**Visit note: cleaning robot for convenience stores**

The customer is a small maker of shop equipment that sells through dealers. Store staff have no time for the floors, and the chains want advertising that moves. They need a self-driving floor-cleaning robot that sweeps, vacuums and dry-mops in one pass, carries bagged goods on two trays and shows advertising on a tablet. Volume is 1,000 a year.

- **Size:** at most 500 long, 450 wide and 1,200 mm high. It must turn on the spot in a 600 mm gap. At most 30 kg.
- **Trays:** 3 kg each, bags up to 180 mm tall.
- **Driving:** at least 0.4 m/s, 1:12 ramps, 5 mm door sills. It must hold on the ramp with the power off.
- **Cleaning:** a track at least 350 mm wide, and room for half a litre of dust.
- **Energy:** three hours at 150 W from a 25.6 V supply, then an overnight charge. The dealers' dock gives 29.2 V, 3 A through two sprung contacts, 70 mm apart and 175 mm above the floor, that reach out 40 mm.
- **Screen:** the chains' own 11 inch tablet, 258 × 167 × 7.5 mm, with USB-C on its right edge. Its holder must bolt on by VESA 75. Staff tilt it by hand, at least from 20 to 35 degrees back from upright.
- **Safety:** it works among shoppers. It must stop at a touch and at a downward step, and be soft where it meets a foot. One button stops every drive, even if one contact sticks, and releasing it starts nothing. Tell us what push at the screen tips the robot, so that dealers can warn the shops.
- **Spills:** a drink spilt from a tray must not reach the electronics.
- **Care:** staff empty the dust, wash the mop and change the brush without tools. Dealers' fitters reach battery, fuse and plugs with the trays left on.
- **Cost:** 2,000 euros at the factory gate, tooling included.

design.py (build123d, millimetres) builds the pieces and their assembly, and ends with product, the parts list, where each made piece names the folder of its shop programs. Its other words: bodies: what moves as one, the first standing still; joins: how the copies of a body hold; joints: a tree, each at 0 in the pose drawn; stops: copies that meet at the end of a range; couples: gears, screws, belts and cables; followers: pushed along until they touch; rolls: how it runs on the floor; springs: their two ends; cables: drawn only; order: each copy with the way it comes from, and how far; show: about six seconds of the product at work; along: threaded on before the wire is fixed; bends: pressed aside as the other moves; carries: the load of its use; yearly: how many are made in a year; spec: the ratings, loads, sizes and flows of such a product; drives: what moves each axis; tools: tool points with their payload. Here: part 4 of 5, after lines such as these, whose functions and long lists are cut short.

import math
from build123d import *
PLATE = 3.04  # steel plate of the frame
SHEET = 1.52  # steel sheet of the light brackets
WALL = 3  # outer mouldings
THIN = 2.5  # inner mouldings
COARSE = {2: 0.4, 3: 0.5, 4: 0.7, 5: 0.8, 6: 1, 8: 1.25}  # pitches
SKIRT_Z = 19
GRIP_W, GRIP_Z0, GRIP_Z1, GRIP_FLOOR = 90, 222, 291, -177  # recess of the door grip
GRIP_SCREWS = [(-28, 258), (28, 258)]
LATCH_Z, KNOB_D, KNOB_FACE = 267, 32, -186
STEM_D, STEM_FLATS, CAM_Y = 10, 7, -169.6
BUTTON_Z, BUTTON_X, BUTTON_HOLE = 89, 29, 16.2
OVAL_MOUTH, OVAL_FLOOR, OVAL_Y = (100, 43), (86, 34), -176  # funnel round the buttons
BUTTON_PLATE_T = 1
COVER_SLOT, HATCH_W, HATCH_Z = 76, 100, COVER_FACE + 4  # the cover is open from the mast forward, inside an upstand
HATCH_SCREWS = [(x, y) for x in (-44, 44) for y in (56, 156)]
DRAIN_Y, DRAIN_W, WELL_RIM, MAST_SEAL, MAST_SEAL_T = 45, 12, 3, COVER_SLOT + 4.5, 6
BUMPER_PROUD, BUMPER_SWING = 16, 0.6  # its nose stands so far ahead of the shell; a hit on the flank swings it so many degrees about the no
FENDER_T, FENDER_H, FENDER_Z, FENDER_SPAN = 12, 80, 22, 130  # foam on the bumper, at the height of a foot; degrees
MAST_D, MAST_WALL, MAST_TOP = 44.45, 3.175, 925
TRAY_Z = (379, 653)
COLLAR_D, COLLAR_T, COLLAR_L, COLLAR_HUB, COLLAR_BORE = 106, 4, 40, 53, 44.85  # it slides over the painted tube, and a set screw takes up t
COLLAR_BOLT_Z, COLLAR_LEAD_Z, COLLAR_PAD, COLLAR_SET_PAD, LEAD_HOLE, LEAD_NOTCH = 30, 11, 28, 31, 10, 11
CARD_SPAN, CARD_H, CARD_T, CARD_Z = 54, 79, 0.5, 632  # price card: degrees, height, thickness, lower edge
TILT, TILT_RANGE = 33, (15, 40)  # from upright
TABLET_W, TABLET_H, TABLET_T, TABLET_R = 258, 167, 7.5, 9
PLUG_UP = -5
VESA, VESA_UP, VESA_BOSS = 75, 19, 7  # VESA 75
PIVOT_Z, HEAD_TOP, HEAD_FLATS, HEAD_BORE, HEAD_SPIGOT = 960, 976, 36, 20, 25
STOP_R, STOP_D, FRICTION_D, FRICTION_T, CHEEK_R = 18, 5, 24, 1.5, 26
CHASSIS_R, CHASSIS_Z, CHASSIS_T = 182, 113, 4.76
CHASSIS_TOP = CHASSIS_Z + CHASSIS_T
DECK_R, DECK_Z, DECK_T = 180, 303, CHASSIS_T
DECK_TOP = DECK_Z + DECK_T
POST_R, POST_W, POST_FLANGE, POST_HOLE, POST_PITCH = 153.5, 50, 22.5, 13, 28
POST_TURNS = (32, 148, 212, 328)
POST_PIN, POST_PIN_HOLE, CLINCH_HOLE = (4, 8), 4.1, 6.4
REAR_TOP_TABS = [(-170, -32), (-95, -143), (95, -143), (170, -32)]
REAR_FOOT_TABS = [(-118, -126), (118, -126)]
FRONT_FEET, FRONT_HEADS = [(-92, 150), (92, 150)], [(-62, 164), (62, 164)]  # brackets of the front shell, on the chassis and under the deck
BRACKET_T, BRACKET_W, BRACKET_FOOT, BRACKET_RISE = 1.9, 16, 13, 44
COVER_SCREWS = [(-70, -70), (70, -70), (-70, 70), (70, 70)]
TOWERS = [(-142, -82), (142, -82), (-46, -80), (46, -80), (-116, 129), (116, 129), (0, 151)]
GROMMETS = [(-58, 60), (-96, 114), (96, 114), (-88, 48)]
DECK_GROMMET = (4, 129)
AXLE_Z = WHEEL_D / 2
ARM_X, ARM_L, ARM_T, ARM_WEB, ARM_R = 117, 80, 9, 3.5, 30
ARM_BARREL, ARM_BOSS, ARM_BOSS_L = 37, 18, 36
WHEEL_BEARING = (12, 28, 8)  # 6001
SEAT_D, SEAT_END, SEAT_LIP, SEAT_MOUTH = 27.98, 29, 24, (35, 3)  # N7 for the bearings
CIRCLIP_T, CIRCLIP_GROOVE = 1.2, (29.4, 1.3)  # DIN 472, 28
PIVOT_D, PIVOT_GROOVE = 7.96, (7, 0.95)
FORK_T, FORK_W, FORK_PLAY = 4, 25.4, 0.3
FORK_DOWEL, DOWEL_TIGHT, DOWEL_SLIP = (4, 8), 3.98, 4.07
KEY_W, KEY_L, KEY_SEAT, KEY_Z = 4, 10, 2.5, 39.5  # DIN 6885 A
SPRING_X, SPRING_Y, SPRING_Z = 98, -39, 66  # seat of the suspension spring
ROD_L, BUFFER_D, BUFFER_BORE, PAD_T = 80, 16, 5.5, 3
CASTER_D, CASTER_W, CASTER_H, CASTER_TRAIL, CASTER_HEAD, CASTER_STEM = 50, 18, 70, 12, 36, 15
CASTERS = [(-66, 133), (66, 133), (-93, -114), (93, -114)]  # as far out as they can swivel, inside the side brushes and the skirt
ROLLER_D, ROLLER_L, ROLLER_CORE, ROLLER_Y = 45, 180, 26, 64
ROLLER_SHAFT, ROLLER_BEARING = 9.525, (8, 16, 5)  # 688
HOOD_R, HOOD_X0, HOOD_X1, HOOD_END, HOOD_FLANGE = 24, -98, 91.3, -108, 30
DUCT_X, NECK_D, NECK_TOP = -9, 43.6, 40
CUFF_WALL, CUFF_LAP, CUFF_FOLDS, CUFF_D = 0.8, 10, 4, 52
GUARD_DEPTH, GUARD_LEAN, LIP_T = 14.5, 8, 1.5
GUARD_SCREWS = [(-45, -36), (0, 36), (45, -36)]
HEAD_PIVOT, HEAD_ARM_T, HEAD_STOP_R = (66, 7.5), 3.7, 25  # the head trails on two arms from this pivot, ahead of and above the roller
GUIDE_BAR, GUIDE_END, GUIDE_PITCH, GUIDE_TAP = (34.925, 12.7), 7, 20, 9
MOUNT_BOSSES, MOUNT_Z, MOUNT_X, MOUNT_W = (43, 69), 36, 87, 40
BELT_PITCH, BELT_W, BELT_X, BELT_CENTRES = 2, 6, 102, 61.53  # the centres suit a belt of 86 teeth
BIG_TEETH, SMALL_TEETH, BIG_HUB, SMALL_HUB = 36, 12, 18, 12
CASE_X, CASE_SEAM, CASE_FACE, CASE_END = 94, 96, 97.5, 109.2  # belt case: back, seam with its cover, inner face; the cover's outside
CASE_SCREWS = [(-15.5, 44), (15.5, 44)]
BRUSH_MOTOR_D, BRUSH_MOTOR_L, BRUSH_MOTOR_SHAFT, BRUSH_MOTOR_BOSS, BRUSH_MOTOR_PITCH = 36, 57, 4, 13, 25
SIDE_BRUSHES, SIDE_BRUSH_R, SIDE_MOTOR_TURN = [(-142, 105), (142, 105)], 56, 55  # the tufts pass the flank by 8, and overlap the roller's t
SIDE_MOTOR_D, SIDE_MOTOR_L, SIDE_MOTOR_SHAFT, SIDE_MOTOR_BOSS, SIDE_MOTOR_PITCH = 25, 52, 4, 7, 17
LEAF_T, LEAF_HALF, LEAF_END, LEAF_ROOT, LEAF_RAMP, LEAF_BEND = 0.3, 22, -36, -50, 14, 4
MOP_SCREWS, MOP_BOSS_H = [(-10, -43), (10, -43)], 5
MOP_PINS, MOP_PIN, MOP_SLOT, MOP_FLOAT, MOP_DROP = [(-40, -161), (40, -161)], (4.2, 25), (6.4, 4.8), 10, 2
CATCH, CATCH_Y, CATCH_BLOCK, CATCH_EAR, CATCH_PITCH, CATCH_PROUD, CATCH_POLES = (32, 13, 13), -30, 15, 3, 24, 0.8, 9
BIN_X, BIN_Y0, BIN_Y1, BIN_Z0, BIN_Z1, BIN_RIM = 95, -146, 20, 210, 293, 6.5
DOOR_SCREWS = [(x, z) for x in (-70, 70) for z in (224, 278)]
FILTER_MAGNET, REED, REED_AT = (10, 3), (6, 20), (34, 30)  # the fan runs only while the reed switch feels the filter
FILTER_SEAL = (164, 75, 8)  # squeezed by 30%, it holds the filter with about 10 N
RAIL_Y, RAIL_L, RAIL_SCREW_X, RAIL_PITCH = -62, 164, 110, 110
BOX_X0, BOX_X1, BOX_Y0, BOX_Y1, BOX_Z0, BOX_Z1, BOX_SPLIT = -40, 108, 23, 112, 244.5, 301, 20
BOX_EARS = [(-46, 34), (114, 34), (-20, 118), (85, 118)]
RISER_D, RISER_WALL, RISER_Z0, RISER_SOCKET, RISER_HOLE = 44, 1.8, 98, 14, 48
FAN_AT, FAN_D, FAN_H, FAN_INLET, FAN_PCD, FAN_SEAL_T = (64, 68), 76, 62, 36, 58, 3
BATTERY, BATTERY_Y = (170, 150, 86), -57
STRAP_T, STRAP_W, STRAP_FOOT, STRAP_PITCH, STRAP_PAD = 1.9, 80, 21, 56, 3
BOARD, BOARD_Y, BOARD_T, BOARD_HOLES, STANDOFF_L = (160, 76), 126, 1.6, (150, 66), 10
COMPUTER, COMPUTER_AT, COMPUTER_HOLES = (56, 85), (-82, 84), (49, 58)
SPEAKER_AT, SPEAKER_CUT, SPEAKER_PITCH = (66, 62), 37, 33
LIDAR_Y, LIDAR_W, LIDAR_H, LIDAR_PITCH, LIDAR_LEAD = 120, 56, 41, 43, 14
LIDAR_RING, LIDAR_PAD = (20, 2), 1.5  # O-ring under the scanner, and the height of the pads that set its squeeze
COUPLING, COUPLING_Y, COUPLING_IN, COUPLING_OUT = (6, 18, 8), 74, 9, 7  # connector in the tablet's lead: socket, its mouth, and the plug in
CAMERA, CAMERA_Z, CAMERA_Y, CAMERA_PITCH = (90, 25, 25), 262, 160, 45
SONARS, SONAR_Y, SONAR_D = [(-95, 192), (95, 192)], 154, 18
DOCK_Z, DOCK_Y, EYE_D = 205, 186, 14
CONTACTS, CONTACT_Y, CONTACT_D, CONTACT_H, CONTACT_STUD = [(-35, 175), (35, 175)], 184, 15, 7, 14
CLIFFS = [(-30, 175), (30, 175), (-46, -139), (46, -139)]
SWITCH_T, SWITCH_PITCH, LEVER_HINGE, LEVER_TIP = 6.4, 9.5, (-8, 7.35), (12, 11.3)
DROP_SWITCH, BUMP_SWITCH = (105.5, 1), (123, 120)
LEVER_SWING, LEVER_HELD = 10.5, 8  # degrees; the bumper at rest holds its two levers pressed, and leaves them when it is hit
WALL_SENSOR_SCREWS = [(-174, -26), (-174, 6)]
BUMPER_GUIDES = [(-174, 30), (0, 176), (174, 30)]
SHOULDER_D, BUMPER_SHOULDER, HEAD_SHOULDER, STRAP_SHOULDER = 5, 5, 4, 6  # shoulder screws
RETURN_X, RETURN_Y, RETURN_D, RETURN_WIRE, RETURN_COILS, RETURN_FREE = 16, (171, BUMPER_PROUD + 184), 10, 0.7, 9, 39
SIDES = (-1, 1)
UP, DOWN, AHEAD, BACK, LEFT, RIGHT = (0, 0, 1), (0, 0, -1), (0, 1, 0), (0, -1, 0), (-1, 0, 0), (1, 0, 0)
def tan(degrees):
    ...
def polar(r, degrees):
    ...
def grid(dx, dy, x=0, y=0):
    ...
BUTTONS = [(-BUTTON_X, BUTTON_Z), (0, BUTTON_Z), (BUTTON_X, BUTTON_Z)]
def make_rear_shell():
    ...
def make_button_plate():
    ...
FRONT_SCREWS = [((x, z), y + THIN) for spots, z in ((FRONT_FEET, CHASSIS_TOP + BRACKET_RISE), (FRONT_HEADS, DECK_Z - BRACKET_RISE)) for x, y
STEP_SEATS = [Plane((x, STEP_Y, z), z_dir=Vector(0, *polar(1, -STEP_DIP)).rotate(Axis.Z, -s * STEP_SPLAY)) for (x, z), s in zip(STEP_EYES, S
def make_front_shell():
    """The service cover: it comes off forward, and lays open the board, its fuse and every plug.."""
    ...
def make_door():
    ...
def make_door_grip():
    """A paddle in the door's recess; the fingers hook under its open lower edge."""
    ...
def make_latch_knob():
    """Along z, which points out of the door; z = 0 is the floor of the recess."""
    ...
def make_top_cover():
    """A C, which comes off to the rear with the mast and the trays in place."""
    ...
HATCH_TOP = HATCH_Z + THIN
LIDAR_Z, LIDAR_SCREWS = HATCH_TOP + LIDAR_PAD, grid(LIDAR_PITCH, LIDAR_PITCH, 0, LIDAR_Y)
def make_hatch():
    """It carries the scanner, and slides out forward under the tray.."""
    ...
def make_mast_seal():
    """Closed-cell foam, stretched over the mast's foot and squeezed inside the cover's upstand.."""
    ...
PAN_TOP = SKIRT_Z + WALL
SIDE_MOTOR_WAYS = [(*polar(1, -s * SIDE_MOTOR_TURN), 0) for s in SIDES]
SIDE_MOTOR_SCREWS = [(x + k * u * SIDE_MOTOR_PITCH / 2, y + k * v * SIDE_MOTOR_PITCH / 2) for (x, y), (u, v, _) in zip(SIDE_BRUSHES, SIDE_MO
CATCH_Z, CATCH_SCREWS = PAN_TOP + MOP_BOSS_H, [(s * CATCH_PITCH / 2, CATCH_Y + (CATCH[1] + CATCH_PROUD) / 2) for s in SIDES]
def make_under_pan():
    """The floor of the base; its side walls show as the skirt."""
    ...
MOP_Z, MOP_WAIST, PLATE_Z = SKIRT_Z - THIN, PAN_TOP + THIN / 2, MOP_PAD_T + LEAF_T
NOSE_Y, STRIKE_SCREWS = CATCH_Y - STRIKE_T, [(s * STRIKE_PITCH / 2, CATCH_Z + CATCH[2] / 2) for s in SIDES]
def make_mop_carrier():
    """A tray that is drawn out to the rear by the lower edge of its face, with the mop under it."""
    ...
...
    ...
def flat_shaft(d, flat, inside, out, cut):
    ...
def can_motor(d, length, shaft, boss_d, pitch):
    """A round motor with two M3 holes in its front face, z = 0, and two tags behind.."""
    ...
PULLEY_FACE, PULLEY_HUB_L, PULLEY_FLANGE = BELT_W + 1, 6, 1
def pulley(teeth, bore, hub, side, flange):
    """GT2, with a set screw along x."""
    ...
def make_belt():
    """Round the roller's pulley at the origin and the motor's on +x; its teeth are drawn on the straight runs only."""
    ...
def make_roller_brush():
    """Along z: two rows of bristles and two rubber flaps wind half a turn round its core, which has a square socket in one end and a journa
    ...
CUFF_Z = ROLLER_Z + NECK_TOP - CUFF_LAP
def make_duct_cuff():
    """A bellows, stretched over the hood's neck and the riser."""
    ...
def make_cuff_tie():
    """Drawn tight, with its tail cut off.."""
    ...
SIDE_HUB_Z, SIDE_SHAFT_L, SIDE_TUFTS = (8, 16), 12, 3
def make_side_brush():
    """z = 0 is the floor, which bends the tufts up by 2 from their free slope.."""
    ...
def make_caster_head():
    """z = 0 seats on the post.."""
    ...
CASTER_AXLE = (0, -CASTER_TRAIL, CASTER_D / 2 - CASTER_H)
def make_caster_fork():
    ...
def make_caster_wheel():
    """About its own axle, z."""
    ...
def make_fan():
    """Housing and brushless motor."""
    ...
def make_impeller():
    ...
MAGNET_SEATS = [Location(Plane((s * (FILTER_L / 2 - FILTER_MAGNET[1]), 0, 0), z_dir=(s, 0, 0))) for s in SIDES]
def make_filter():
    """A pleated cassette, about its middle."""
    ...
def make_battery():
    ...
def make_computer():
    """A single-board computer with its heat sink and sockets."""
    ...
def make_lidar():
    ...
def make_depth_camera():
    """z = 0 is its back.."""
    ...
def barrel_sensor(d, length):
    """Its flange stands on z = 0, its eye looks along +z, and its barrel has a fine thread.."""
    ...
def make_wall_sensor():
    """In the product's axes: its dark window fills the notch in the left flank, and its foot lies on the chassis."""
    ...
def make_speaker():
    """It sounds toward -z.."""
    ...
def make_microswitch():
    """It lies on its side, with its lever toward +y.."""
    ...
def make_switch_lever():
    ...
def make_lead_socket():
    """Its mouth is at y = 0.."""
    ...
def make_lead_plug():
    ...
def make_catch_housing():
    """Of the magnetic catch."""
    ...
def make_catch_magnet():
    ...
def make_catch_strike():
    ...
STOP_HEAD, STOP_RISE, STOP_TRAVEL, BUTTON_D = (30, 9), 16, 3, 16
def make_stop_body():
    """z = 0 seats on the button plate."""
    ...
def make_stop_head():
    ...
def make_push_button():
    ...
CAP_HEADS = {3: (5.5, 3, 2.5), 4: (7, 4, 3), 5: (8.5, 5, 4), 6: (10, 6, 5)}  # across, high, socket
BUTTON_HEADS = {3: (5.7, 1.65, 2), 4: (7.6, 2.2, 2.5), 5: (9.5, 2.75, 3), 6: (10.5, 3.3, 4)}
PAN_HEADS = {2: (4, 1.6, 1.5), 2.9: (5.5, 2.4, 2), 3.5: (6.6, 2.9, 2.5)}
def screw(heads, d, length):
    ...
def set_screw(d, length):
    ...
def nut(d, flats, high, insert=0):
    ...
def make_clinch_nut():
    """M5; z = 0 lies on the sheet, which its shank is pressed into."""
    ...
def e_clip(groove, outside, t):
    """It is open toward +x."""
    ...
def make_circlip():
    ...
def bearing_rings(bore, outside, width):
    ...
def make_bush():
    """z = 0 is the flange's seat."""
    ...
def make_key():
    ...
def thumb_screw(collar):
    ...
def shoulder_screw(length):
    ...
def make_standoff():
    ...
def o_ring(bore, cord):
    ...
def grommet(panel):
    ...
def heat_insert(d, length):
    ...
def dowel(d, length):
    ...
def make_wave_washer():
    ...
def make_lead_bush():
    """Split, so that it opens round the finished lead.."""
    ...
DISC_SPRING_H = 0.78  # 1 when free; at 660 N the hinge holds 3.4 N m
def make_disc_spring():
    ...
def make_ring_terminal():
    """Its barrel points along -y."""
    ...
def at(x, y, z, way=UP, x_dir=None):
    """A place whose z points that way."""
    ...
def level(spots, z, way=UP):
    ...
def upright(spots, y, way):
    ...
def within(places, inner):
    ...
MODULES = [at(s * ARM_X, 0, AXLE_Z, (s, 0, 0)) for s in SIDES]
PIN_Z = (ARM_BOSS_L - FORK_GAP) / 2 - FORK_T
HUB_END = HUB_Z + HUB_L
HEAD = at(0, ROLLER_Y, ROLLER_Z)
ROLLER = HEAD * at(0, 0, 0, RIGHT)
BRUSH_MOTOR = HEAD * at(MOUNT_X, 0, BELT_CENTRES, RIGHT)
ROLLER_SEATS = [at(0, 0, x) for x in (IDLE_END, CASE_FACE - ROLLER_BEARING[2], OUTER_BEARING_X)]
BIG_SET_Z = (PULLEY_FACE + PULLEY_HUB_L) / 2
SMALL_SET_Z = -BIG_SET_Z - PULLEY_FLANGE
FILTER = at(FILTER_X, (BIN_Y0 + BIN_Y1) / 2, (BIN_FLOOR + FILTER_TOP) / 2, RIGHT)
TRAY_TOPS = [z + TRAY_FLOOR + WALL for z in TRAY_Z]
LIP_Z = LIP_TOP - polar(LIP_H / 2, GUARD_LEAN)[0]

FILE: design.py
LIP = HEAD * at(0, -HOOD_R - THIN - LIP_Z * tan(GUARD_LEAN), LIP_Z, (0, *polar(1, 180 + GUARD_LEAN)))
COLLARS = [at(0, 0, DECK_TOP)] + [at(0, 0, z, DOWN, LEFT) for z in COLLAR_Z]
BOLT_SEAT = COLLAR_PAD + 0.06
CHEEKS = Location(SCREEN) * at(0, VESA_UP, CHEEK_FOOT)
CHEEK_OUT = CHEEK_X + PLATE
BUTTON_Y = OVAL_Y - BUTTON_PLATE_T
BOARD_Z = CHASSIS_TOP + STANDOFF_L
COMPUTER_Z = DECK_Z - STANDOFF_L
COUPLING_Z = DECK_TOP + COUPLING[2] / 2
FAN_Z = BOX_Z0 - FAN_SEAL_T + 0.5
DROP_SWITCHES = [at(-DROP_SWITCH[0], DROP_SWITCH[1], CHASSIS_TOP + SWITCH_T, DOWN, LEFT), at(*DROP_SWITCH, CHASSIS_TOP)]
BUMP_SWITCHES = [at(-BUMP_SWITCH[0], BUMP_SWITCH[1], CHASSIS_TOP, UP, LEFT), at(*BUMP_SWITCH, CHASSIS_TOP + SWITCH_T, DOWN)]
HELD_LEVER = Pos(LEVER_HINGE) * Rot(0, 0, -LEVER_HELD) * Pos(-Vector(LEVER_HINGE))
RETURN_Z = CHASSIS_Z + CHASSIS_T / 2
CONTACT_NUT = 4.7
TERMINAL_Y = CONTACT_Y - THIN - CONTACT_NUT  # between two nuts, so that no plastic is in the joint
CLIFF_L, EYE_L, SONAR_L = 12, 20, 24
STOP_L = 50
SHAFT_IN, MOTOR_SHAFT_IN, BRUSH_MOTOR_OUT = 7, 6, 20

if __name__ == "__main__":
    m3x6, m3x8, m3x10 = (screw(BUTTON_HEADS, 3, length) for length in (6, 8, 10))
    m4x6, m4x8, m4x12 = (screw(BUTTON_HEADS, 4, length) for length in (6, 8, 12))
    m5x8, m5x12, m5x20 = (screw(BUTTON_HEADS, 5, length) for length in (8, 12, 20))
    m2x10, tapping_9, tapping_13 = screw(PAN_HEADS, 2, 10), screw(PAN_HEADS, 3.5, 9.5), screw(PAN_HEADS, 3.5, 13)
    lock_nut, insert_m3, standoff = nut(6, 10, 5.2, 1.8), heat_insert(3, 4), make_standoff()
    wheel_inner, wheel_outer = bearing_rings(*WHEEL_BEARING)
    roller_inner, roller_outer = bearing_rings(*ROLLER_BEARING)
    wheel_seats = within(MODULES, [at(0, 0, BEARING_Z), at(0, 0, BEARING_Z + WHEEL_BEARING[2])])
    post, collar, tray, rail, bush = make_post(), make_mast_collar(), make_tray(), make_bin_rail(), make_bush()
    swing_arm, wheel_hub, tyre, drive_motor = make_swing_arm(), make_wheel_hub(), make_tyre(), make_drive_motor()
    switch, lever = make_microswitch(), make_switch_lever()
    assembly = Compound(children=[
        at(0, 0, CHASSIS_Z) * make_chassis(),  # Chassis-1
        *[Rot(0, 0, turn) * at(POST_R, 0, CHASSIS_TOP) * post for turn in POST_TURNS],  # Post
        *[place * dowel(*POST_PIN) for place in level(POST_FOOT_PINS, CHASSIS_TOP + PLATE + 0.5, DOWN) + level(POST_HEAD_PINS, DECK_Z - PLATE - 0.5)],  # Post pin
        *[place * m5x8 for place in level(POST_FOOT_SCREWS, CHASSIS_TOP + PLATE)],  # Post screw
        at(0, 0, DECK_Z) * make_deck(),  # Deck-1
        *[place * m5x12 for place in level(POST_HEAD_SCREWS, DECK_TOP)],  # Deck screw
        *[place * make_clinch_nut() for place in level(POST_HEAD_SCREWS, DECK_Z - PLATE, DOWN)],  # Deck nut
        *[place * grommet(CHASSIS_T) for place in level(GROMMETS, CHASSIS_Z) + level([DECK_GROMMET], DECK_Z)],  # Grommet

        *[at(s * FORK_X, ARM_L, CHASSIS_Z, UP, (s, 0, 0)) * make_pivot_bracket() for s in SIDES],  # Pivot bracket
        *[place * dowel(*FORK_DOWEL) for place in level(FORK_DOWELS, CHASSIS_Z - FORK_T)],  # Bracket dowel
        *[place * m5x8 for place in level(FORK_SCREWS, CHASSIS_Z - FORK_T, DOWN)],  # Bracket screw
        *[place * at(ARM_L, 0, PIN_Z) * make_pivot_pin() for place in MODULES],  # Pivot pin
        *[place * at(ARM_L, 0, PIN_Z + PIVOT_GRIP + 0.02) * e_clip(PIVOT_GROOVE[0], 14, 0.9) for place in MODULES],  # Pivot clip
        *[place * swing_arm for place in MODULES],  # Swing arm
        *[place * bush for place in within(MODULES, [at(ARM_L, 0, 0, DOWN), at(ARM_L, 0, ARM_BOSS_L)])],  # Arm bush
        *[place * wheel_outer for place in wheel_seats],  # Wheel bearing outer ring
        *[place * wheel_inner for place in wheel_seats],  # Wheel bearing inner ring
        *[place * at(0, 0, BEARING_Z - CIRCLIP_T - 0.05) * make_circlip() for place in MODULES],  # Circlip
        at(-ARM_X, 0, AXLE_Z) * make_left_motor_plate(),  # Left motor plate-1
        at(ARM_X, 0, AXLE_Z) * make_right_motor_plate(),  # Right motor plate-1
        *[place * m4x12 for place in within(MODULES, level(ARM_SCREWS, -PLATE, DOWN))],  # Arm screw
        *[place * at(0, 0, -PLATE) * drive_motor for place in MODULES],  # Wheel motor
        *[place * at(0, 0, -PLATE) * make_drive_shaft() for place in MODULES],  # Wheel motor shaft
        *[place * m3x8 for place in within(MODULES, level(DRIVE_SCREWS, 0))],  # Wheel motor screw
        *[place * make_axle() for place in MODULES],  # Axle
        *[place * at(0, 0, SEAT_END) * make_wheel_spacer() for place in MODULES],  # Wheel spacer
        *[place * at(AXLE_D / 2 - KEY_SEAT, 0, KEY_Z) * make_key() for place in MODULES],  # Wheel key
        *[place * make_hub_sleeve() for place in MODULES],  # Hub sleeve
        *[place * wheel_hub for place in MODULES],  # Wheel hub
        *[place * tyre for place in MODULES],  # Tyre
        *[place * at(0, 0, HUB_END) * ring(21, 8.4, 4) for place in MODULES],  # Hub washer
        *[place * at(0, 0, HUB_END + 4) * nut(8, 13, 6.8, 2.4) for place in MODULES],  # Hub nut
        *[place * make_wheel_spring() for place in level(RODS, SPRING_Z)],  # Wheel spring
        *[place * make_bump_stop() for place in level(RODS, CHASSIS_Z - BUFFER_L)],  # Bump stop
        *[place * screw(CAP_HEADS, 6, ROD_L) for place in level(RODS, CHASSIS_TOP)],  # Spring rod
        *[place * make_rebound_pad() for place in level(RODS, ROD_NUT_Z)],  # Rebound pad
        *[place * lock_nut for place in level(RODS, ROD_NUT_Z, DOWN)],  # Rod nut
        *[place * switch for place in DROP_SWITCHES + BUMP_SWITCHES],  # Microswitch
        *[place * lever for place in DROP_SWITCHES + within(BUMP_SWITCHES, [HELD_LEVER])],  # Switch lever
        *[place * m2x10 for place in level(DROP_SCREWS + BUMP_SCREWS, CHASSIS_TOP + SWITCH_T)],  # Switch screw

        *[place * make_caster_post() for place in level(CASTERS, CASTER_H)],  # Caster post
        *[place * screw(BUTTON_HEADS, 6, 12) for place in level(CASTERS, CHASSIS_TOP)],  # Caster screw
        *[place * make_caster_head() for place in level(CASTERS, CASTER_H)],  # Caster head
        *[place * make_caster_fork() for place in level(CASTERS, CASTER_H)],  # Caster fork
        *[place * at(*CASTER_AXLE, RIGHT) * make_caster_wheel() for place in level(CASTERS, CASTER_H)],  # Caster wheel

        at(0, GUIDE_Y, GUIDE_Z) * make_head_guide(),  # Head guide-1
        *[place * m4x12 for place in level(GUIDE_SPOTS, CHASSIS_TOP)],  # Guide screw
        *[at(s * GUIDE_BAR[0] / 2, GUIDE_Y, GUIDE_Z, (s, 0, 0)) * shoulder_screw(HEAD_SHOULDER) for s in SIDES],  # Head pivot screw
        *[at(s * GUIDE_BAR[0] / 2, GUIDE_Y, GUIDE_Z + HEAD_STOP_R, (s, 0, 0)) * shoulder_screw(HEAD_SHOULDER) for s in SIDES],  # Head stop screw
        HEAD * make_brush_hood(),  # Brush hood-1
        *[HEAD * place * insert_m3 for place in level(GUARD_SCREWS, 0, DOWN)],  # Hood insert
        HEAD * make_brush_guard(),  # Brush guard-1
        LIP * make_guard_lip(),  # Guard lip-1
        *[HEAD * place * thumb_screw(5) for place in level(GUARD_SCREWS, -THIN, DOWN)],  # Guard thumb screw
        HEAD * at(0, 0, MOUNT_Z) * make_brush_motor_mount(),  # Brush motor mount-1
        *[HEAD * at(x, 0, MOUNT_Z + SHEET) * tapping_9 for x in MOUNT_BOSSES],  # Mount screw
        BRUSH_MOTOR * can_motor(BRUSH_MOTOR_D, BRUSH_MOTOR_L, BRUSH_MOTOR_SHAFT, BRUSH_MOTOR_BOSS, BRUSH_MOTOR_PITCH),  # Brush motor-1
        BRUSH_MOTOR * flat_shaft(BRUSH_MOTOR_SHAFT, BRUSH_MOTOR_SHAFT, MOTOR_SHAFT_IN, BRUSH_MOTOR_OUT, 1),  # Brush motor shaft-1
        *[BRUSH_MOTOR * at(s * BRUSH_MOTOR_PITCH / 2, 0, SHEET) * m3x6 for s in SIDES],  # Brush motor screw
        BRUSH_MOTOR * at(0, 0, BELT_X - MOUNT_X) * pulley(SMALL_TEETH, BRUSH_MOTOR_SHAFT, SMALL_HUB, -1, PULLEY_FLANGE),  # Motor pulley-1
        BRUSH_MOTOR * at(SMALL_HUB / 2, 0, BELT_X - MOUNT_X + SMALL_SET_Z, RIGHT) * set_screw(3, 4),  # Motor pulley screw-1
        HEAD * at(BELT_X, 0, 0, RIGHT, UP) * make_belt(),  # Belt-1
        ROLLER * at(0, 0, BELT_X) * pulley(BIG_TEETH, ROLLER_BEARING[0], BIG_HUB, 1, 0),  # Roller pulley-1
        ROLLER * at(BIG_HUB / 2, 0, BELT_X + BIG_SET_Z, RIGHT) * set_screw(3, 5),  # Roller pulley screw-1
        ROLLER * make_roller_shaft(),  # Roller shaft-1
        ROLLER * make_roller_brush(),  # Roller brush-1
        HEAD * make_belt_case(),  # Belt case-1
        HEAD * make_belt_cover(),  # Belt cover-1
        *[HEAD * at(CASE_SEAM + THIN, y, z, RIGHT) * screw(BUTTON_HEADS, 3, 12) for y, z in CASE_SCREWS],  # Belt cover screw
        *[ROLLER * place * roller_outer for place in ROLLER_SEATS],  # Roller bearing outer ring
        *[ROLLER * place * roller_inner for place in ROLLER_SEATS],  # Roller bearing inner ring

        Location() * make_under_pan(),  # Under pan-1
        *[place * ring(9, 4.3, 0.8) for place in level(TOWERS, CHASSIS_Z - WALL, DOWN)],  # Pan washer
        *[place * m4x8 for place in level(TOWERS, CHASSIS_Z - WALL - 0.8, DOWN)],  # Pan screw
        *[at(x, y, PAN_TOP, DOWN, way) * can_motor(SIDE_MOTOR_D, SIDE_MOTOR_L, SIDE_MOTOR_SHAFT, SIDE_MOTOR_BOSS, SIDE_MOTOR_PITCH) for (x, y), way in zip(SIDE_BRUSHES, SIDE_MOTOR_WAYS)],  # Side motor
        *[at(x, y, PAN_TOP, DOWN, way) * flat_shaft(SIDE_MOTOR_SHAFT, SIDE_MOTOR_SHAFT - 0.5, MOTOR_SHAFT_IN, SIDE_SHAFT_L, 9) for (x, y), way in zip(SIDE_BRUSHES, (RIGHT, LEFT))],  # Side motor shaft
        *[place * m3x6 for place in level(SIDE_MOTOR_SCREWS, SKIRT_Z, DOWN)],  # Side motor screw
        *[at(x, y, 0, UP, way) * make_side_brush() for (x, y), way in zip(SIDE_BRUSHES, (RIGHT, LEFT))],  # Side brush
        *[place * barrel_sensor(EYE_D, CLIFF_L) for place in level(CLIFFS, SKIRT_Z, DOWN)],  # Cliff sensor
        *[place * nut(EYE_D, 17, 2.5) for place in level(CLIFFS, PAN_TOP)],  # Cliff sensor nut
        *[place * insert_m3 for place in level(CATCH_SCREWS, CATCH_Z)],  # Pan insert
        at(0, CATCH_Y, CATCH_Z) * make_catch_housing(),  # Catch housing-1
        at(0, CATCH_Y, CATCH_Z) * make_catch_magnet(),  # Catch magnet-1
        at(0, CATCH_Y, CATCH_Z) * make_catch_strike(),  # Catch strike-1
        *[place * m3x8 for place in level(CATCH_SCREWS, CATCH_Z + CATCH_EAR)],  # Catch screw
        *[place * m3x8 for place in upright(STRIKE_SCREWS, CATCH_Y, AHEAD)],  # Strike screw
        *[place * nut(3, 5.5, 2.4) for place in upright(STRIKE_SCREWS, NOSE_Y - THIN - 0.07, BACK)],  # Strike nut
        Location() * make_mop_carrier(),  # Mop carrier-1
        Location() * make_mop_leaf(),  # Mop leaf-1
        Location() * make_mop_pad(),  # Mop pad-1
        *[place * screw(PAN_HEADS, 2.9, 6.5) for place in level(MOP_SCREWS, PAN_TOP - LEAF_T, DOWN)],  # Leaf screw
        at(0, 0, PLATE_Z) * make_mop_plate(),  # Mop plate-1
        *[place * ring(MOP_PIN[0], 3, MOP_PIN[1]) for place in level(MOP_PINS, PLATE_Z)],  # Mop pin
        *[place * make_mop_spring() for place in level(MOP_PINS, MOP_SPRING_Z)],  # Mop spring
        *[place * ring(9, 3.2, 0.8) for place in level(MOP_PINS, PLATE_Z + MOP_PIN[1])],  # Mop pin washer
        *[place * m3x6 for place in level(MOP_PINS, PLATE_Z + MOP_PIN[1] + 0.8)],  # Mop pin screw

        *[place * ring(10, 5.3, 1) for place in level(BATTERY_STOPS, CHASSIS_TOP)],  # Stop washer
        *[place * screw(CAP_HEADS, 5, 8) for place in level(BATTERY_STOPS, CHASSIS_TOP + 1)],  # Battery stop
        at(0, BATTERY_Y, CHASSIS_TOP) * make_battery(),  # Battery-1
        at(0, BATTERY_Y, CHASSIS_TOP + BATTERY[2] - 1) * make_strap_pad(),  # Strap pad-1
        at(0, BATTERY_Y, CHASSIS_TOP) * make_battery_strap(),  # Battery strap-1
        *[place * m4x6 for place in level(STRAP_SCREWS, CHASSIS_TOP + STRAP_T)],  # Strap screw
        *[place * shoulder_screw(STRAP_SHOULDER) for place in level(STRAP_HOOKS, CHASSIS_TOP)],  # Strap hook
        *[place * standoff for place in level(BOARD_SCREWS, CHASSIS_TOP)],  # Board standoff
        at(0, BOARD_Y, BOARD_Z) * make_main_board(),  # Main board-1
        *[place * m3x6 for place in level(BOARD_SCREWS, BOARD_Z + BOARD_T)],  # Board screw
        *[place * standoff for place in level(COMPUTER_SCREWS, DECK_Z, DOWN)],  # Computer standoff
        at(*COMPUTER_AT, COMPUTER_Z, DOWN, LEFT) * make_computer(),  # Computer-1
        *[place * m3x6 for place in level(COMPUTER_SCREWS, COMPUTER_Z - BOARD_T, DOWN)],  # Computer screw
        at(*SPEAKER_AT, CHASSIS_TOP) * make_speaker(),  # Speaker-1
        *[place * m3x6 for place in level(SPEAKER_SCREWS, CHASSIS_TOP + SHEET)],  # Speaker screw
        Location() * make_wall_sensor(),  # Wall sensor-1
        *[place * m3x6 for place in level(WALL_SENSOR_SCREWS, CHASSIS_TOP + WALL)],  # Wall sensor screw

        Location() * make_air_box(),  # Air box-1
        *[place * m4x8 for place in level(BOX_EARS, EAR_Z, DOWN)],  # Air box screw
        at(*REED_AT, BOX_Z0, DOWN) * rod(*REED),  # Reed switch-1
        at(0, 0, DECK_Z - BOX_GASKET_T) * make_box_gasket(),  # Box gasket-1
        at(0, BOX_Y0, 0, BACK) * make_port_gasket(),  # Port gasket-1
        Location() * make_dirt_elbow(),  # Dirt elbow-1
        at(DUCT_X, ROLLER_Y, RISER_Z0) * make_riser(),  # Riser-1
        at(DUCT_X, ROLLER_Y, CUFF_Z) * make_duct_cuff(),  # Duct cuff-1
        at(DUCT_X, ROLLER_Y, RISER_Z0 + CUFF_LAP / 2) * make_cuff_tie(),  # Cuff tie-1
        at(*FAN_AT, BOX_Z0 - FAN_SEAL_T) * make_fan_seal(),  # Fan seal-1
        at(*FAN_AT, FAN_Z) * make_fan(),  # Fan-1
        at(*FAN_AT, FAN_Z) * make_impeller(),  # Impeller-1
        *[place * m3x10 for place in level(FAN_SCREWS, BOX_FLOOR)],  # Fan screw
        *[at(s * RAIL_SCREW_X, RAIL_Y, DECK_Z, UP, (s, 0, 0)) * rail for s in SIDES],  # Bin rail
        *[place * m4x6 for place in level(RAIL_SCREWS, DECK_Z - THIN + 0.04, DOWN)],  # Rail screw

        Location() * make_rear_shell(),  # Rear shell-1
        Location() * make_front_shell(),  # Front shell-1
        *[place * m4x8 for place in level(REAR_TOP_TABS, DECK_TOP + WALL) + level(REAR_FOOT_TABS, CHASSIS_Z - WALL, DOWN)],  # Shell screw
        *[place * make_shell_bracket() for place in level(FRONT_FEET, CHASSIS_TOP) + [at(x, y, DECK_Z, DOWN, LEFT) for x, y in FRONT_HEADS]],  # Shell bracket
        *[place * m4x6 for place in level(FOOT_BRACKET_SCREWS, CHASSIS_TOP + BRACKET_T) + level(HEAD_BRACKET_SCREWS, DECK_Z - BRACKET_T, DOWN)],  # Shell bracket screw

        *[at(x, y, z, AHEAD) * m4x8 for (x, z), y in FRONT_SCREWS],  # Front shell screw
        at(0, OVAL_Y, BUTTON_Z, BACK) * make_button_plate(),  # Button plate-1
        at(0, BUTTON_Y, BUTTON_Z, BACK) * make_stop_body(),  # Emergency stop-1
        at(0, BUTTON_Y, BUTTON_Z, BACK) * make_stop_head(),  # Stop mushroom-1
        at(-BUTTON_X, BUTTON_Y, BUTTON_Z, BACK) * make_push_button(),  # Power button-1
        at(BUTTON_X, BUTTON_Y, BUTTON_Z, BACK) * make_push_button(),  # Home button-1
        *[place * nut(BUTTON_D, 19, 2.5) for place in upright(BUTTONS, OVAL_Y + THIN, AHEAD)],  # Button nut
        at(0, CAMERA_Y, CAMERA_Z, AHEAD) * make_depth_camera(),  # Depth camera-1
        *[at(s * CAMERA_PITCH / 2, CAMERA_Y - THIN, CAMERA_Z, BACK) * m3x6 for s in SIDES],  # Camera screw
        *[place * barrel_sensor(SONAR_D, SONAR_L) for place in upright(SONARS, SONAR_Y, AHEAD)],  # Sonar
        at(0, DOCK_Y, DOCK_Z, AHEAD) * barrel_sensor(EYE_D, EYE_L),  # Dock receiver-1
        *[place * nut(SONAR_D, 24, 4) for place in upright(SONARS, SONAR_Y - THIN, BACK)],  # Sonar nut
        at(0, DOCK_Y - THIN, DOCK_Z, BACK) * nut(EYE_D, 17, 2.5),  # Receiver nut-1
        *[Location(seat) * barrel_sensor(EYE_D, CLIFF_L) for seat in STEP_SEATS],  # Step sensor
        *[Location(seat) * at(0, 0, -THIN, DOWN) * nut(EYE_D, 17, 2.5) for seat in STEP_SEATS],  # Step sensor nut
        *[place * make_charging_contact() for place in upright(CONTACTS, CONTACT_Y, AHEAD)],  # Charging contact
        *[at(x, TERMINAL_Y, z, BACK, LEFT) * make_ring_terminal() for x, z in CONTACTS],  # Ring terminal
        *[place * nut(5, 8, CONTACT_NUT) for y in (CONTACT_Y - THIN, TERMINAL_Y - 1) for place in upright(CONTACTS, y, BACK)],  # Contact nut
        Location() * make_bumper(),  # Bumper-1
        at(0, BUMPER_PROUD, FENDER_Z) * make_fender(),  # Fender-1
        *[at(s * RETURN_X, RETURN_Y[0], RETURN_Z, AHEAD) * make_bumper_spring() for s in SIDES],  # Bumper spring
        *[place * shoulder_screw(BUMPER_SHOULDER) for place in level(BUMPER_GUIDES, CHASSIS_Z, DOWN)],  # Bumper screw
        *[place * ring(15, 5.3, 1) for place in level(BUMPER_GUIDES, CHASSIS_Z - BUMPER_SHOULDER)],  # Bumper washer
        Location() * make_top_cover(),  # Top cover-1
        *[place * m4x8 for place in level(COVER_SCREWS, DECK_TOP + WALL)],  # Cover screw
        at(0, 0, HATCH_Z - MAST_SEAL_T) * make_mast_seal(),  # Mast seal-1
        *[place * insert_m3 for place in level(HATCH_SCREWS, HATCH_Z)],  # Cover insert
        Location() * make_hatch(),  # Hatch-1
        *[place * m3x6 for place in level(HATCH_SCREWS, HATCH_TOP)],  # Hatch screw
        at(0, LIDAR_Y, HATCH_TOP + LIDAR_PAD / 2) * o_ring(*LIDAR_RING),  # Scanner seal-1
        at(0, LIDAR_Y, LIDAR_Z) * make_lidar(),  # Laser scanner-1
        *[place * m3x8 for place in level(LIDAR_SCREWS, HATCH_Z, DOWN)],  # Scanner screw

        Location() * make_door(),  # Door-1
        Location() * make_door_grip(),  # Door grip-1
        *[place * screw(PAN_HEADS, 2.9, 9.5) for place in upright(GRIP_SCREWS, GRIP_FLOOR + WALL, AHEAD)],  # Grip screw
        at(0, GRIP_FLOOR, LATCH_Z, BACK) * make_latch_knob(),  # Latch knob-1
        at(0, CAM_Y, LATCH_Z, BACK) * make_wave_washer(),  # Wave washer-1
        at(0, CAM_Y + PLATE, LATCH_Z, BACK) * make_latch_cam(),  # Latch cam-1
        at(0, CAM_Y + PLATE, LATCH_Z, AHEAD) * ring(11, 3.7, 0.8),  # Cam washer-1
        at(0, CAM_Y + PLATE + 0.8, LATCH_Z, AHEAD) * tapping_13,  # Cam screw-1
        Location() * make_dust_bin(),  # Dust bin-1
        *[place * heat_insert(4, 6) for place in upright(DOOR_SCREWS, BIN_Y0, AHEAD)],  # Door insert
        *[at(x, BIN_Y0 + bin_inside(z), z, AHEAD) * m4x8 for x, z in DOOR_SCREWS],  # Door screw
        FILTER * make_filter(),  # Filter-1
        *[FILTER * seat * rod(*FILTER_MAGNET) for seat in MAGNET_SEATS],  # Filter magnet
        FILTER * at(0, 0, -FILTER_SEAL[2] / 2) * make_filter_seal(),  # Filter seal-1
        Location() * make_bin_lid(),  # Bin lid-1

        *[place * collar for place in COLLARS],  # Mast collar
        *[place * m5x12 for place in level(COLLAR_SCREWS, DECK_Z, DOWN)],  # Foot screw
        at(0, 0, DECK_TOP) * make_mast(),  # Mast-1
        at(0, COLLAR_HUB / 2 + 0.7, DECK_TOP + COLLAR_LEAD_Z, AHEAD) * make_lead_bush(),  # Lead bush-1
        at(0, COUPLING_Y, COUPLING_Z) * make_lead_socket(),  # Lead socket-1
        at(0, COUPLING_Y, COUPLING_Z) * make_lead_plug(),  # Lead plug-1
        *[at(BOLT_SEAT, 0, z, RIGHT) * screw(CAP_HEADS, 6, 65) for z in MAST_BOLT_Z],  # Collar bolt
        *[at(-BOLT_SEAT, 0, z, LEFT) * lock_nut for z in MAST_BOLT_Z],  # Collar nut
        *[at(0, -MAST_D / 2 - 8, z, BACK) * set_screw(6, 8) for z in MAST_BOLT_Z],  # Collar set screw
        *[at(0, 0, z) * tray for z in TRAY_Z],  # Tray
        *[place * ring(15, 5.3, 1) for z in TRAY_TOPS for place in level(COLLAR_SCREWS, z)],  # Tray washer
        *[place * m5x20 for z in TRAY_TOPS for place in level(COLLAR_SCREWS, z + 1)],  # Tray screw
        at(0, -CARD_R, TRAY_Z[1] + CARD_MID) * Rot(TRAY_LEAN, 0, 0) * at(0, CARD_R, CARD_Z - TRAY_Z[1] - CARD_MID) * make_price_card(),  # Price card-1
        at(0, 0, MAST_TOP) * make_mast_head(),  # Mast head-1
        *[at(0, s * MAST_D / 2, HEAD_SCREW_Z, (0, s, 0)) * m5x12 for s in SIDES],  # Head screw
        at(-STOP_L / 2, 0, PIVOT_Z - STOP_R, RIGHT) * dowel(STOP_D, STOP_L),  # Stop pin-1
        *[at(s * HEAD_FLATS / 2, 0, PIVOT_Z, (s, 0, 0)) * make_friction_washer() for s in SIDES],  # Friction washer
        CHEEKS * make_left_cheek(),  # Left cheek-1
        CHEEKS * make_right_cheek(),  # Right cheek-1
        at(CHEEK_OUT, 0, PIVOT_Z, RIGHT) * screw(CAP_HEADS, 6, 55),  # Tilt bolt-1
        at(-CHEEK_OUT, 0, PIVOT_Z, LEFT) * make_disc_spring(),  # Disc spring-1
        at(-CHEEK_OUT - DISC_SPRING_H, 0, PIVOT_Z, LEFT) * lock_nut,  # Tilt nut-1
        Location(SCREEN) * make_cradle(),  # Cradle-1
        *[Location(SCREEN) * place * heat_insert(4, 6) for place in level(VESA_HOLES, CHEEK_FOOT, DOWN)],  # Cradle insert
        *[Location(SCREEN) * place * m4x8 for place in level(VESA_HOLES, CHEEK_FOOT - PLATE, DOWN)],  # Cradle screw
        Location(SCREEN) * make_tablet(),  # Tablet-1
        Location(SCREEN) * make_tablet_display(),  # Tablet display-1
        Location(SCREEN) * at(TABLET_W / 2, PLUG_UP, -TABLET_T / 2, RIGHT, BACK) * make_tablet_plug(),  # Tablet plug-1
    ])


# ======== Product


def copies(name, *numbers):
    return [f"{name}-{n}" for n in numbers]


def every(name, count):
    return copies(name, *range(1, count + 1))


def nth(name, k, each):
    """The copies of the k-th of several like units, which have so many each."""
    return copies(name, *range((k - 1) * each + 1, k * each + 1))


def made(name, material, finish, **words):
    return {name: {"folder": name.lower().replace(" ", "_"), "material": material, "finish": finish, **words}}


def bought(what, *names, **words):
    return {name: {"bought": what, **words} for name in names}


def tapped(d, spots, z0, z1, male=False, pitch=None):
    return [{"male": male, "d": d, "pitch": pitch or COARSE[d], "from": [x, y, z0], "to": [x, y, z1]} for x, y in spots]


def cross_tapped(d, start, end):
    return [{"male": False, "d": d, "pitch": COARSE[d], "from": list(start), "to": list(end)}]


def pair(pitch):
    return [(-pitch / 2, 0), (pitch / 2, 0)]


WHITE, BLACK, GREY, ZINC, BLACK_STEEL = "white plastic", "black plastic", "dark grey plastic", "zinc steel", "black paint"
STEEL, ALUMINIUM, DIE_CAST = "steel DC01", "aluminium 6061-T6", "aluminium A380"
AXIS = [(0, 0)]
WHEEL_MOTOR = "brushless planetary gear motor 36 mm, 24 V 30 W, 40:1, 76 rpm, with driver, encoder, 0.06 N m power-off brake and 8 mm keyed shaft"
ROLLER_MOTOR = "DC motor 555, 24 V 25 W, 3300 rpm"
SIDE_MOTOR = "DC spur gear motor 25 mm, 24 V 3 W, 150 rpm"
SUCTION_FAN = "brushless suction motor with fan, 76 mm, 24 V 70 W, 15000 rpm, with driver"
CASTER = "swivel caster, 50 mm grey rubber wheel, M8 stem, 70 high, 12 trail, 40 kg"
MICROSWITCH = "snap-action microswitch 20 x 10 x 6.4 with a leaf lever, 5 A"
STOP_BUTTON = "emergency stop button 16 mm, 30 mm mushroom, latching, two NC contacts, 3 A"
TABLET = "11 inch Android tablet, 5 V 10 W, USB-C"
MAGNETIC_CATCH = "magnetic catch 32 x 13, strike plate 30 x 12, 3 kg"

PIECES = {
    **made("Rear shell", "ABS", WHITE), **made("Front shell", "ABS", WHITE), **made("Under pan", "ABS", WHITE), **made("Bumper", "ABS", WHITE), **made("Mop carrier", "ABS", WHITE),
    **made("Top cover", "ABS", BLACK), **made("Hatch", "ABS", BLACK), **made("Mast seal", "foam", "black rubber"), **made("Door", "ABS", BLACK), **made("Door grip", "ABS", BLACK), **made("Latch knob", "PA6-GF30", BLACK),
    **made("Button plate", "ABS", "#e0a81c plastic"), **made("Tray", "PC-ABS", WHITE), **made("Price card", "PET", WHITE), **made("Cradle", "PC-ABS", WHITE),
    **made("Mast", "aluminium 6063-T6", "#6c6e72 paint"), **made("Mast collar", DIE_CAST, BLACK_STEEL), **made("Mast head", ALUMINIUM, "aluminium"),
    **made("Left cheek", "aluminium 5052-H32", "aluminium"), **made("Right cheek", "aluminium 5052-H32", "aluminium"), **made("Friction washer", "phenolic laminate", "brown plastic"),
    **made("Chassis", STEEL, ZINC), **made("Deck", STEEL, ZINC), **made("Post", STEEL, ZINC), **made("Shell bracket", STEEL, ZINC), **made("Battery strap", STEEL, ZINC), **made("Strap pad", "foam", "black rubber"),
    **made("Swing arm", DIE_CAST, "aluminium"), **made("Left motor plate", STEEL, ZINC), **made("Right motor plate", STEEL, ZINC), **made("Pivot bracket", "mild steel S235", ZINC),
    **made("Pivot pin", "stainless steel 303", "stainless steel"), **made("Axle", "stainless steel 303", "stainless steel"), **made("Wheel spacer", "stainless steel 303", "stainless steel"),
    **made("Wheel hub", "PA6-GF30", GREY), **made("Hub sleeve", "stainless steel 303", "stainless steel"), **made("Tyre", "rubber NBR", "grey rubber"), **made("Wheel spring", "spring steel", "steel"), **made("Bump stop", "rubber NBR", "black rubber"),
    **made("Rebound pad", "rubber NBR", "black rubber"), **made("Caster post", ALUMINIUM, "aluminium"),
    **made("Brush hood", "ABS", GREY), **made("Brush guard", "ABS", GREY), **made("Guard lip", "rubber NBR", "black rubber"), **made("Brush motor mount", STEEL, ZINC),
    **made("Roller shaft", "stainless steel 303", "stainless steel"), **made("Head guide", ALUMINIUM, "aluminium"), **made("Belt case", "ABS", GREY), **made("Belt cover", "ABS", GREY),
    **made("Mop leaf", "stainless spring steel 301", "stainless steel", flexible=True), **made("Mop pad", "felt", "light grey felt"), **made("Mop plate", "aluminium 5052-H32", "black anodised aluminium"), **made("Mop spring", "stainless spring steel 301", "stainless steel"),
    **made("Dust bin", "PP", "grey plastic"), **made("Bin lid", "PP", "grey plastic"), **made("Bin rail", "PA6-GF30", BLACK), **made("Filter seal", "foam", "black rubber"), **made("Latch cam", STEEL, ZINC),
    **made("Air box", "ABS", GREY), **made("Dirt elbow", "ABS", GREY), **made("Riser", "PVC", "grey plastic"), **made("Port gasket", "foam", "black rubber"), **made("Box gasket", "foam", "black rubber"), **made("Fan seal", "rubber NBR", "black rubber"),
    **made("Bumper spring", "spring steel", "steel"), **made("Fender", "foam", "light grey rubber"), **made("Charging contact", "brass C360", "nickel"), **made("Main board", "FR4", "green plastic"),

    **bought(WHEEL_MOTOR, "Wheel motor", finish="steel", material="steel", grams=505, threads=tapped(3, DRIVE_SCREWS, 0, -7)),
    **bought(WHEEL_MOTOR, "Wheel motor shaft", finish="steel", material="steel", grams=10),
    **bought(ROLLER_MOTOR, "Brush motor", finish=ZINC, material="steel", grams=215, threads=tapped(3, pair(BRUSH_MOTOR_PITCH), 0, -6)),
    **bought(ROLLER_MOTOR, "Brush motor shaft", finish="steel", material="steel", grams=2.5),
    **bought(SIDE_MOTOR, "Side motor", finish=ZINC, material="steel", grams=88, threads=tapped(3, pair(SIDE_MOTOR_PITCH), 0, -6)),
    **bought(SIDE_MOTOR, "Side motor shaft", finish="steel", material="steel", grams=2),
    **bought(SUCTION_FAN, "Fan", finish=BLACK, material="PA6-GF30", grams=230, threads=tapped(3, [polar(FAN_PCD / 2, 90 + 120 * k) for k in range(3)], 0, -7)),
    **bought(SUCTION_FAN, "Impeller", finish="aluminium", material="aluminium", grams=30),
    **bought(CASTER, "Caster head", finish=ZINC, material="steel", grams=40, threads=tapped(8, AXIS, 0, CASTER_STEM, male=True)),
    **bought(CASTER, "Caster fork", finish=ZINC, material="steel", grams=60),
    **bought(CASTER, "Caster wheel", finish="grey rubber", material="PP", grams=40),
    **bought("timing pulley round-tooth 2 mm, 12 teeth, 6 wide, bore 4", "Motor pulley", finish="aluminium", material="aluminium", grams=3, threads=cross_tapped(3, (BRUSH_MOTOR_SHAFT / 2, 0, SMALL_SET_Z), (SMALL_HUB / 2, 0, SMALL_SET_Z))),
    **bought("timing pulley round-tooth 2 mm, 36 teeth, 6 wide, bore 8, without flanges", "Roller pulley", finish="aluminium", material="aluminium", grams=9, threads=cross_tapped(3, (ROLLER_BEARING[0] / 2, 0, BIG_SET_Z), (BIG_HUB / 2, 0, BIG_SET_Z))),
    **bought("timing belt round-tooth 2 mm, 6 wide, endless, 172 long, 86 teeth", "Belt", finish="black rubber", material="rubber", grams=2),
    **bought("roller brush 45 x 180, nylon bristles and rubber flaps on a PP core, with a 6 mm square socket and an 8 mm journal", "Roller brush", finish="#3a4a66 plastic", material="PP", grams=95),
    **bought("side brush 112 mm, three nylon tufts, for a 4 mm D shaft", "Side brush", finish=BLACK, material="PA6", grams=8),
    **bought("pleated filter cassette in an ABS frame, class E11, 154 x 66 x 20, with two magnet pockets", "Filter", finish=WHITE, material="ABS", grams=45),
    **bought("reed switch in a round case, 6 x 20, normally open, 10 to 15 AT", "Reed switch", finish=BLACK, material="ABS", grams=1),
    **bought("lithium iron phosphate battery pack 25.6 V 20 Ah, with protection board, thermistor and fuel gauge, XT60 and serial socket", "Battery", finish="#1f3f7a plastic", material="ABS", grams=4500),
    **bought("single-board computer 85 x 56 with heat sink, 5 V 7 W", "Computer", finish="green plastic", material="FR4", grams=85),
    **bought("360 degree laser scanner, 12 m, 5 V 2 W, USB", "Laser scanner", finish=BLACK, material="ABS", grams=110, threads=tapped(3, grid(LIDAR_PITCH, LIDAR_PITCH), 0, 6)),
    **bought("stereo depth camera 90 x 25 x 25, 5 V 3 W, USB", "Depth camera", finish=BLACK, material="aluminium", grams=72, threads=tapped(3, pair(CAMERA_PITCH), 0, 6)),
    **bought("ultrasonic distance sensor M18, 5 V", "Sonar", finish=BLACK, material="ABS", grams=12, threads=tapped(SONAR_D, AXIS, 0, 1 - SONAR_L, male=True, pitch=1)),
    **bought("infrared cliff sensor M14, 5 V", "Cliff sensor", finish=BLACK, material="ABS", grams=4, threads=tapped(EYE_D, AXIS, 0, 1 - CLIFF_L, male=True, pitch=1)),
    **bought("infrared time-of-flight distance sensor M14, 1 m, 5 V", "Step sensor", finish=BLACK, material="ABS", grams=4, threads=tapped(EYE_D, AXIS, 0, 1 - CLIFF_L, male=True, pitch=1)),
    **bought("silicone bellows for 44 mm pipe, 56 long, four folds", "Duct cuff", finish="black rubber", material="silicone", grams=9),
    **bought("cable tie 3.6 x 200", "Cuff tie", finish=BLACK, material="PA6", grams=1),
    **bought("infrared dock receiver M14, 5 V", "Dock receiver", finish=BLACK, material="ABS", grams=4, threads=tapped(EYE_D, AXIS, 0, 1 - EYE_L, male=True, pitch=1)),
    **bought("line-laser wall sensor, 5 V", "Wall sensor", finish=BLACK, material="ABS", grams=18),
    **bought("square-frame loudspeaker 40 mm, 8 ohm 3 W", "Speaker", finish="blackened steel", material="steel", grams=43),
    **bought(MICROSWITCH, "Microswitch", finish=BLACK, material="PBT-GF30", grams=2),
    **bought(MICROSWITCH, "Switch lever", finish="steel", material="stainless spring steel 301", grams=0.2),
    **bought(STOP_BUTTON, "Emergency stop", finish=BLACK, material="PA6", grams=14, threads=tapped(BUTTON_D, AXIS, 0, -10, male=True, pitch=1)),
    **bought(STOP_BUTTON, "Stop mushroom", finish="#b3151b plastic", material="PA6", grams=6),
    **bought("latching push button 16 mm, 36 V 2 A", "Power button", finish=BLACK, material="PA6", grams=8, threads=tapped(BUTTON_D, AXIS, 0, -15, male=True, pitch=1)),
    **bought("momentary push button 16 mm, 36 V 2 A", "Home button", finish=BLACK, material="PA6", grams=8, threads=tapped(BUTTON_D, AXIS, 0, -15, male=True, pitch=1)),
    **bought(TABLET, "Tablet", finish=BLACK, material="aluminium", grams=420),
    **bought(TABLET, "Tablet display", finish="#35629c plastic", material="glass", grams=80),
    **bought("angled USB-C plug", "Tablet plug", finish=BLACK, material="PVC", grams=4),
    **bought("keyed wire-to-wire connector, two poles at 2.5 pitch, 5 A, plug 5 x 7, with a self-adhesive socket", "Lead socket", "Lead plug", finish=WHITE, material="PA6", grams=1.5),
    **bought(MAGNETIC_CATCH, "Catch housing", finish=WHITE, material="ABS", grams=2),
    **bought(MAGNETIC_CATCH, "Catch magnet", finish=ZINC, material="steel", grams=5.5),
    **bought(MAGNETIC_CATCH, "Catch strike", finish=ZINC, material="steel", grams=3.2),

    **bought("BEARING 6001", "Wheel bearing outer ring", "Wheel bearing inner ring"), **bought("BEARING 688", "Roller bearing outer ring", "Roller bearing inner ring"),
    **bought("flanged plain bush 8 x 10 x 7.5, flange 15, plastic", "Arm bush", finish="#d8cf9f plastic", material="acetal (POM)", grams=0.5),
    **bought("bore circlip DIN 472 28 x 1.2, groove 29.4 x 1.3", "Circlip", finish="blackened steel", material="spring steel", flexible=True),
    **bought("DIN 6885 A key, 4 x 4 x 10", "Wheel key", finish="steel", material="steel C45"),
    **bought("ISO 8752 spring pin, 4 x 8", "Post pin", finish="blackened steel", material="spring steel"),
    **bought("self-clinching nut M5, knurled, for a 6.4 mm hole", "Deck nut", finish=ZINC, material="steel", threads=tapped(5, AXIS, -2.2, 2)),
    **bought(f"socket cap screw M6 x {ROD_L}, fully threaded, 8.8", "Spring rod", finish=ZINC, material="steel", threads=tapped(6, AXIS, 0, -ROD_L, male=True)),
    **bought("wave spring washer 10 x 16 x 0.2, for 10 mm shaft, 30 N", "Wave washer", finish="bright steel", material="spring steel", flexible=True),
    **bought("split nylon cable bush for a 10 mm hole, 7 bore", "Lead bush", finish=BLACK, material="PA6"),
    **bought("disc spring DIN 2093 A, 12.5 x 6.2 x 0.7, 660 N", "Disc spring", finish="blackened steel", material="spring steel"),
    **bought("heavy washer DIN7349 M8, 21 x 4, zinc steel", "Hub washer", finish=ZINC, material="steel"),
    **bought("large or penny washer ISO7093 M3.5, 11 x 0.8, zinc steel", "Cam washer", finish=ZINC, material="steel"),
    **bought("rubber grommet for a 25 mm hole, 25 x 19, 5 mm panel", "Grommet", finish="black rubber", material="rubber"),
    **bought("ring terminal M5 for 1.5 mm2, crimped", "Ring terminal", finish="tin", material="copper"),
    **bought("thin panel nut M16x1, hexagon 19, 2.5 thick, brass", "Button nut", finish="nickel", material="brass", threads=tapped(BUTTON_D, AXIS, 0, 2.5, pitch=1)),
    **bought("thin panel nut M14x1, hexagon 17, 2.5 thick, brass", "Cliff sensor nut", "Step sensor nut", "Receiver nut", finish="nickel", material="brass", threads=tapped(EYE_D, AXIS, 0, 2.5, pitch=1)),
    **bought("thin panel nut M18x1, hexagon 24, 4 thick, brass", "Sonar nut", finish="nickel", material="brass", threads=tapped(SONAR_D, AXIS, 0, 4, pitch=1)),
    **bought("brass standoff M3, male-female, 10 long", "Board standoff", "Computer standoff", finish="brass", material="brass", threads=tapped(3, AXIS, 0, -6, male=True) + tapped(3, AXIS, STANDOFF_L, STANDOFF_L - 6)),
    **bought("knurled thumb screw M3 x 8, with collar, head 12 x 7.5", "Guard thumb screw", finish=ZINC, material="steel", threads=tapped(3, AXIS, 0, -8, male=True)),
    **bought("large or penny washer ISO7093 M3, 9 x 0.8, zinc steel", "Mop pin washer", finish=ZINC, material="steel"),
    **{name: {"bought": f"shoulder screw 5 x {length}, M4 x 6 threaded up to the shoulder, 12.9", "finish": "blackened steel", "material": "steel", "threads": tapped(4, AXIS, 0, -6, male=True)}
       for name, length in (("Bumper screw", BUMPER_SHOULDER), ("Head pivot screw", HEAD_SHOULDER), ("Head stop screw", HEAD_SHOULDER), ("Strap hook", STRAP_SHOULDER))},
    **bought("large or penny washer ISO7093 M5, 15 x 1, zinc steel", "Bumper washer", "Tray washer", finish=ZINC, material="steel"),
    **bought("ISO7045 M2x10", "Switch screw"),
    **bought("ISO7380 M3x6", "Brush motor screw", "Side motor screw", "Board screw", "Computer screw", "Speaker screw", "Wall sensor screw", "Camera screw", "Hatch screw", "Mop pin screw"),
    **bought("ISO7380 M3x8", "Wheel motor screw", "Scanner screw", "Catch screw", "Strike screw"), **bought("ISO7380 M3x10", "Fan screw"), **bought("ISO7380 M3x12", "Belt cover screw"),
    **bought("ISO7380 M4x6", "Strap screw", "Rail screw", "Shell bracket screw"), **bought("ISO7380 M4x12", "Guide screw", "Arm screw"),
    **bought("ISO7089 M4", "Pan washer"), **bought("ISO7380 M4x8", "Pan screw", "Shell screw", "Front shell screw", "Cover screw", "Door screw", "Air box screw", "Cradle screw"),
    **bought("ISO7380 M5x8", "Post screw", "Bracket screw"), **bought("ISO7380 M5x12", "Foot screw", "Deck screw", "Head screw"), **bought("ISO7380 M5x20", "Tray screw"), **bought("ISO4762 M5x8", "Battery stop"), **bought("ISO7089 M5", "Stop washer"),
    **bought("ISO7380 M6x12", "Caster screw"), **bought("ISO4762 M6x55", "Tilt bolt"), **bought("ISO4762 M6x65", "Collar bolt"),
    **bought("ISO4026 M3x4", "Motor pulley screw"), **bought("ISO4026 M3x5", "Roller pulley screw"), **bought("ISO4026 M6x8", "Collar set screw"),
    **bought("TAPPING 2.9x6.5", "Leaf screw"), **bought("TAPPING 2.9x9.5", "Grip screw"), **bought("TAPPING 3.5x9.5", "Mount screw"), **bought("TAPPING 3.5x13", "Cam screw"),
    **bought("ISO4032 M3", "Strike nut"), **bought("ISO4032 M5", "Contact nut"), **bought("ISO7040 M6", "Rod nut", "Collar nut", "Tilt nut"), **bought("ISO7040 M8", "Hub nut"),
    **bought("INSERT M3x4", "Hood insert", "Pan insert", "Cover insert"), **bought("INSERT M4x6", "Cradle insert", "Door insert"),
    **bought("DIN6799 7", "Pivot clip"), **bought("ISO2338 5x50", "Stop pin"), **bought("ISO2338 4x8", "Bracket dowel"),
    **bought("STANDOFF M3x25", "Mop pin"), **bought("ORING 20x2", "Scanner seal"), **bought("MAGNET 10x3", "Filter magnet"),
}

HANDS = [(1, "left", -1), (2, "right", 1)]
SWITCHES = {"left drop switch": "Left motor plate-1", "right drop switch": "Right motor plate-1", "left bumper switch": "Bumper-1", "right bumper switch": "Bumper-1"}  # and what works each
CASTER_NAMES = ["left front caster", "right front caster", "left caster", "right caster"]
BODIES = {
    "frame": ["Chassis-1"],
    **{f"{hand} arm": [f"Swing arm-{k}", f"{hand.title()} motor plate-1", f"Wheel motor-{k}", f"Circlip-{k}", *nth("Arm bush", k, 2), *nth("Wheel bearing outer ring", k, 2), *nth("Arm screw", k, 3), *nth("Wheel motor screw", k, 4)] for k, hand, _ in HANDS},
    **{f"{hand} wheel": [f"{name}-{k}" for name in ("Wheel motor shaft", "Axle", "Hub sleeve", "Wheel spacer", "Wheel key", "Wheel hub", "Tyre", "Hub washer", "Hub nut")] + nth("Wheel bearing inner ring", k, 2) for k, hand, _ in HANDS},
    **{f"{name} fork": [f"Caster fork-{k}"] for k, name in enumerate(CASTER_NAMES, 1)},
    **{f"{name} wheel": [f"Caster wheel-{k}"] for k, name in enumerate(CASTER_NAMES, 1)},
    "brush head": ["Brush hood-1", "Brush guard-1", "Guard lip-1", "Brush motor mount-1", "Brush motor-1", "Belt-1", "Belt case-1", "Belt cover-1", *every("Belt cover screw", 2),
                   *every("Hood insert", 3), *every("Guard thumb screw", 3), *every("Mount screw", 2), *every("Brush motor screw", 2), *every("Roller bearing outer ring", 3)],
    "roller": ["Roller shaft-1", "Roller brush-1", "Roller pulley-1", "Roller pulley screw-1", *every("Roller bearing inner ring", 3)],
    "brush motor rotor": ["Brush motor shaft-1", "Motor pulley-1", "Motor pulley screw-1"],
    **{f"{hand} side brush": [f"Side motor shaft-{k}", f"Side brush-{k}"] for k, hand, _ in HANDS},
    "impeller": ["Impeller-1"],
    "mop tray": ["Mop carrier-1", "Catch strike-1", *every("Strike screw", 2), *every("Strike nut", 2), *every("Leaf screw", 2), *every("Mop spring", 2)],
    "mop": ["Mop leaf-1", "Mop plate-1", "Mop pad-1", *every("Mop pin", 2), *every("Mop pin washer", 2), *every("Mop pin screw", 2)],
    "bumper": ["Bumper-1", "Fender-1"],
    "drawer": ["Door-1", "Door grip-1", "Dust bin-1", "Bin lid-1", "Filter-1", "Filter seal-1", *every("Filter magnet", 2), *every("Grip screw", 2), *every("Door screw", 4), *every("Door insert", 4)],
    "latch": ["Latch knob-1", "Latch cam-1", "Cam washer-1", "Cam screw-1", "Wave washer-1"],
    "screen": ["Cradle-1", "Left cheek-1", "Right cheek-1", "Tablet-1", "Tablet display-1", "Tablet plug-1", "Tilt bolt-1", "Disc spring-1", "Tilt nut-1", *every("Cradle insert", 4), *every("Cradle screw", 4)],
    "stop mushroom": ["Stop mushroom-1"],
    **{name: [f"Switch lever-{k}"] for k, name in enumerate(SWITCHES, 1)},
}


def joint(name, kind, on, moves, place, axis, **words):
    return {"name": name, "type": kind, "on": on, "moves": moves, "at": list(place), "axis": list(axis), **words}


ARM_RANGE = [-round(math.degrees(math.atan((SPRING_L - BUFFER_L) / BUFFER_REACH)), 1), round(math.degrees(math.atan((SPRING_Z - PLATE - PAD_T - ROD_NUT_Z) / BUFFER_REACH)), 1)]
SCREEN_RANGE = [angle - TILT for angle in TILT_RANGE]
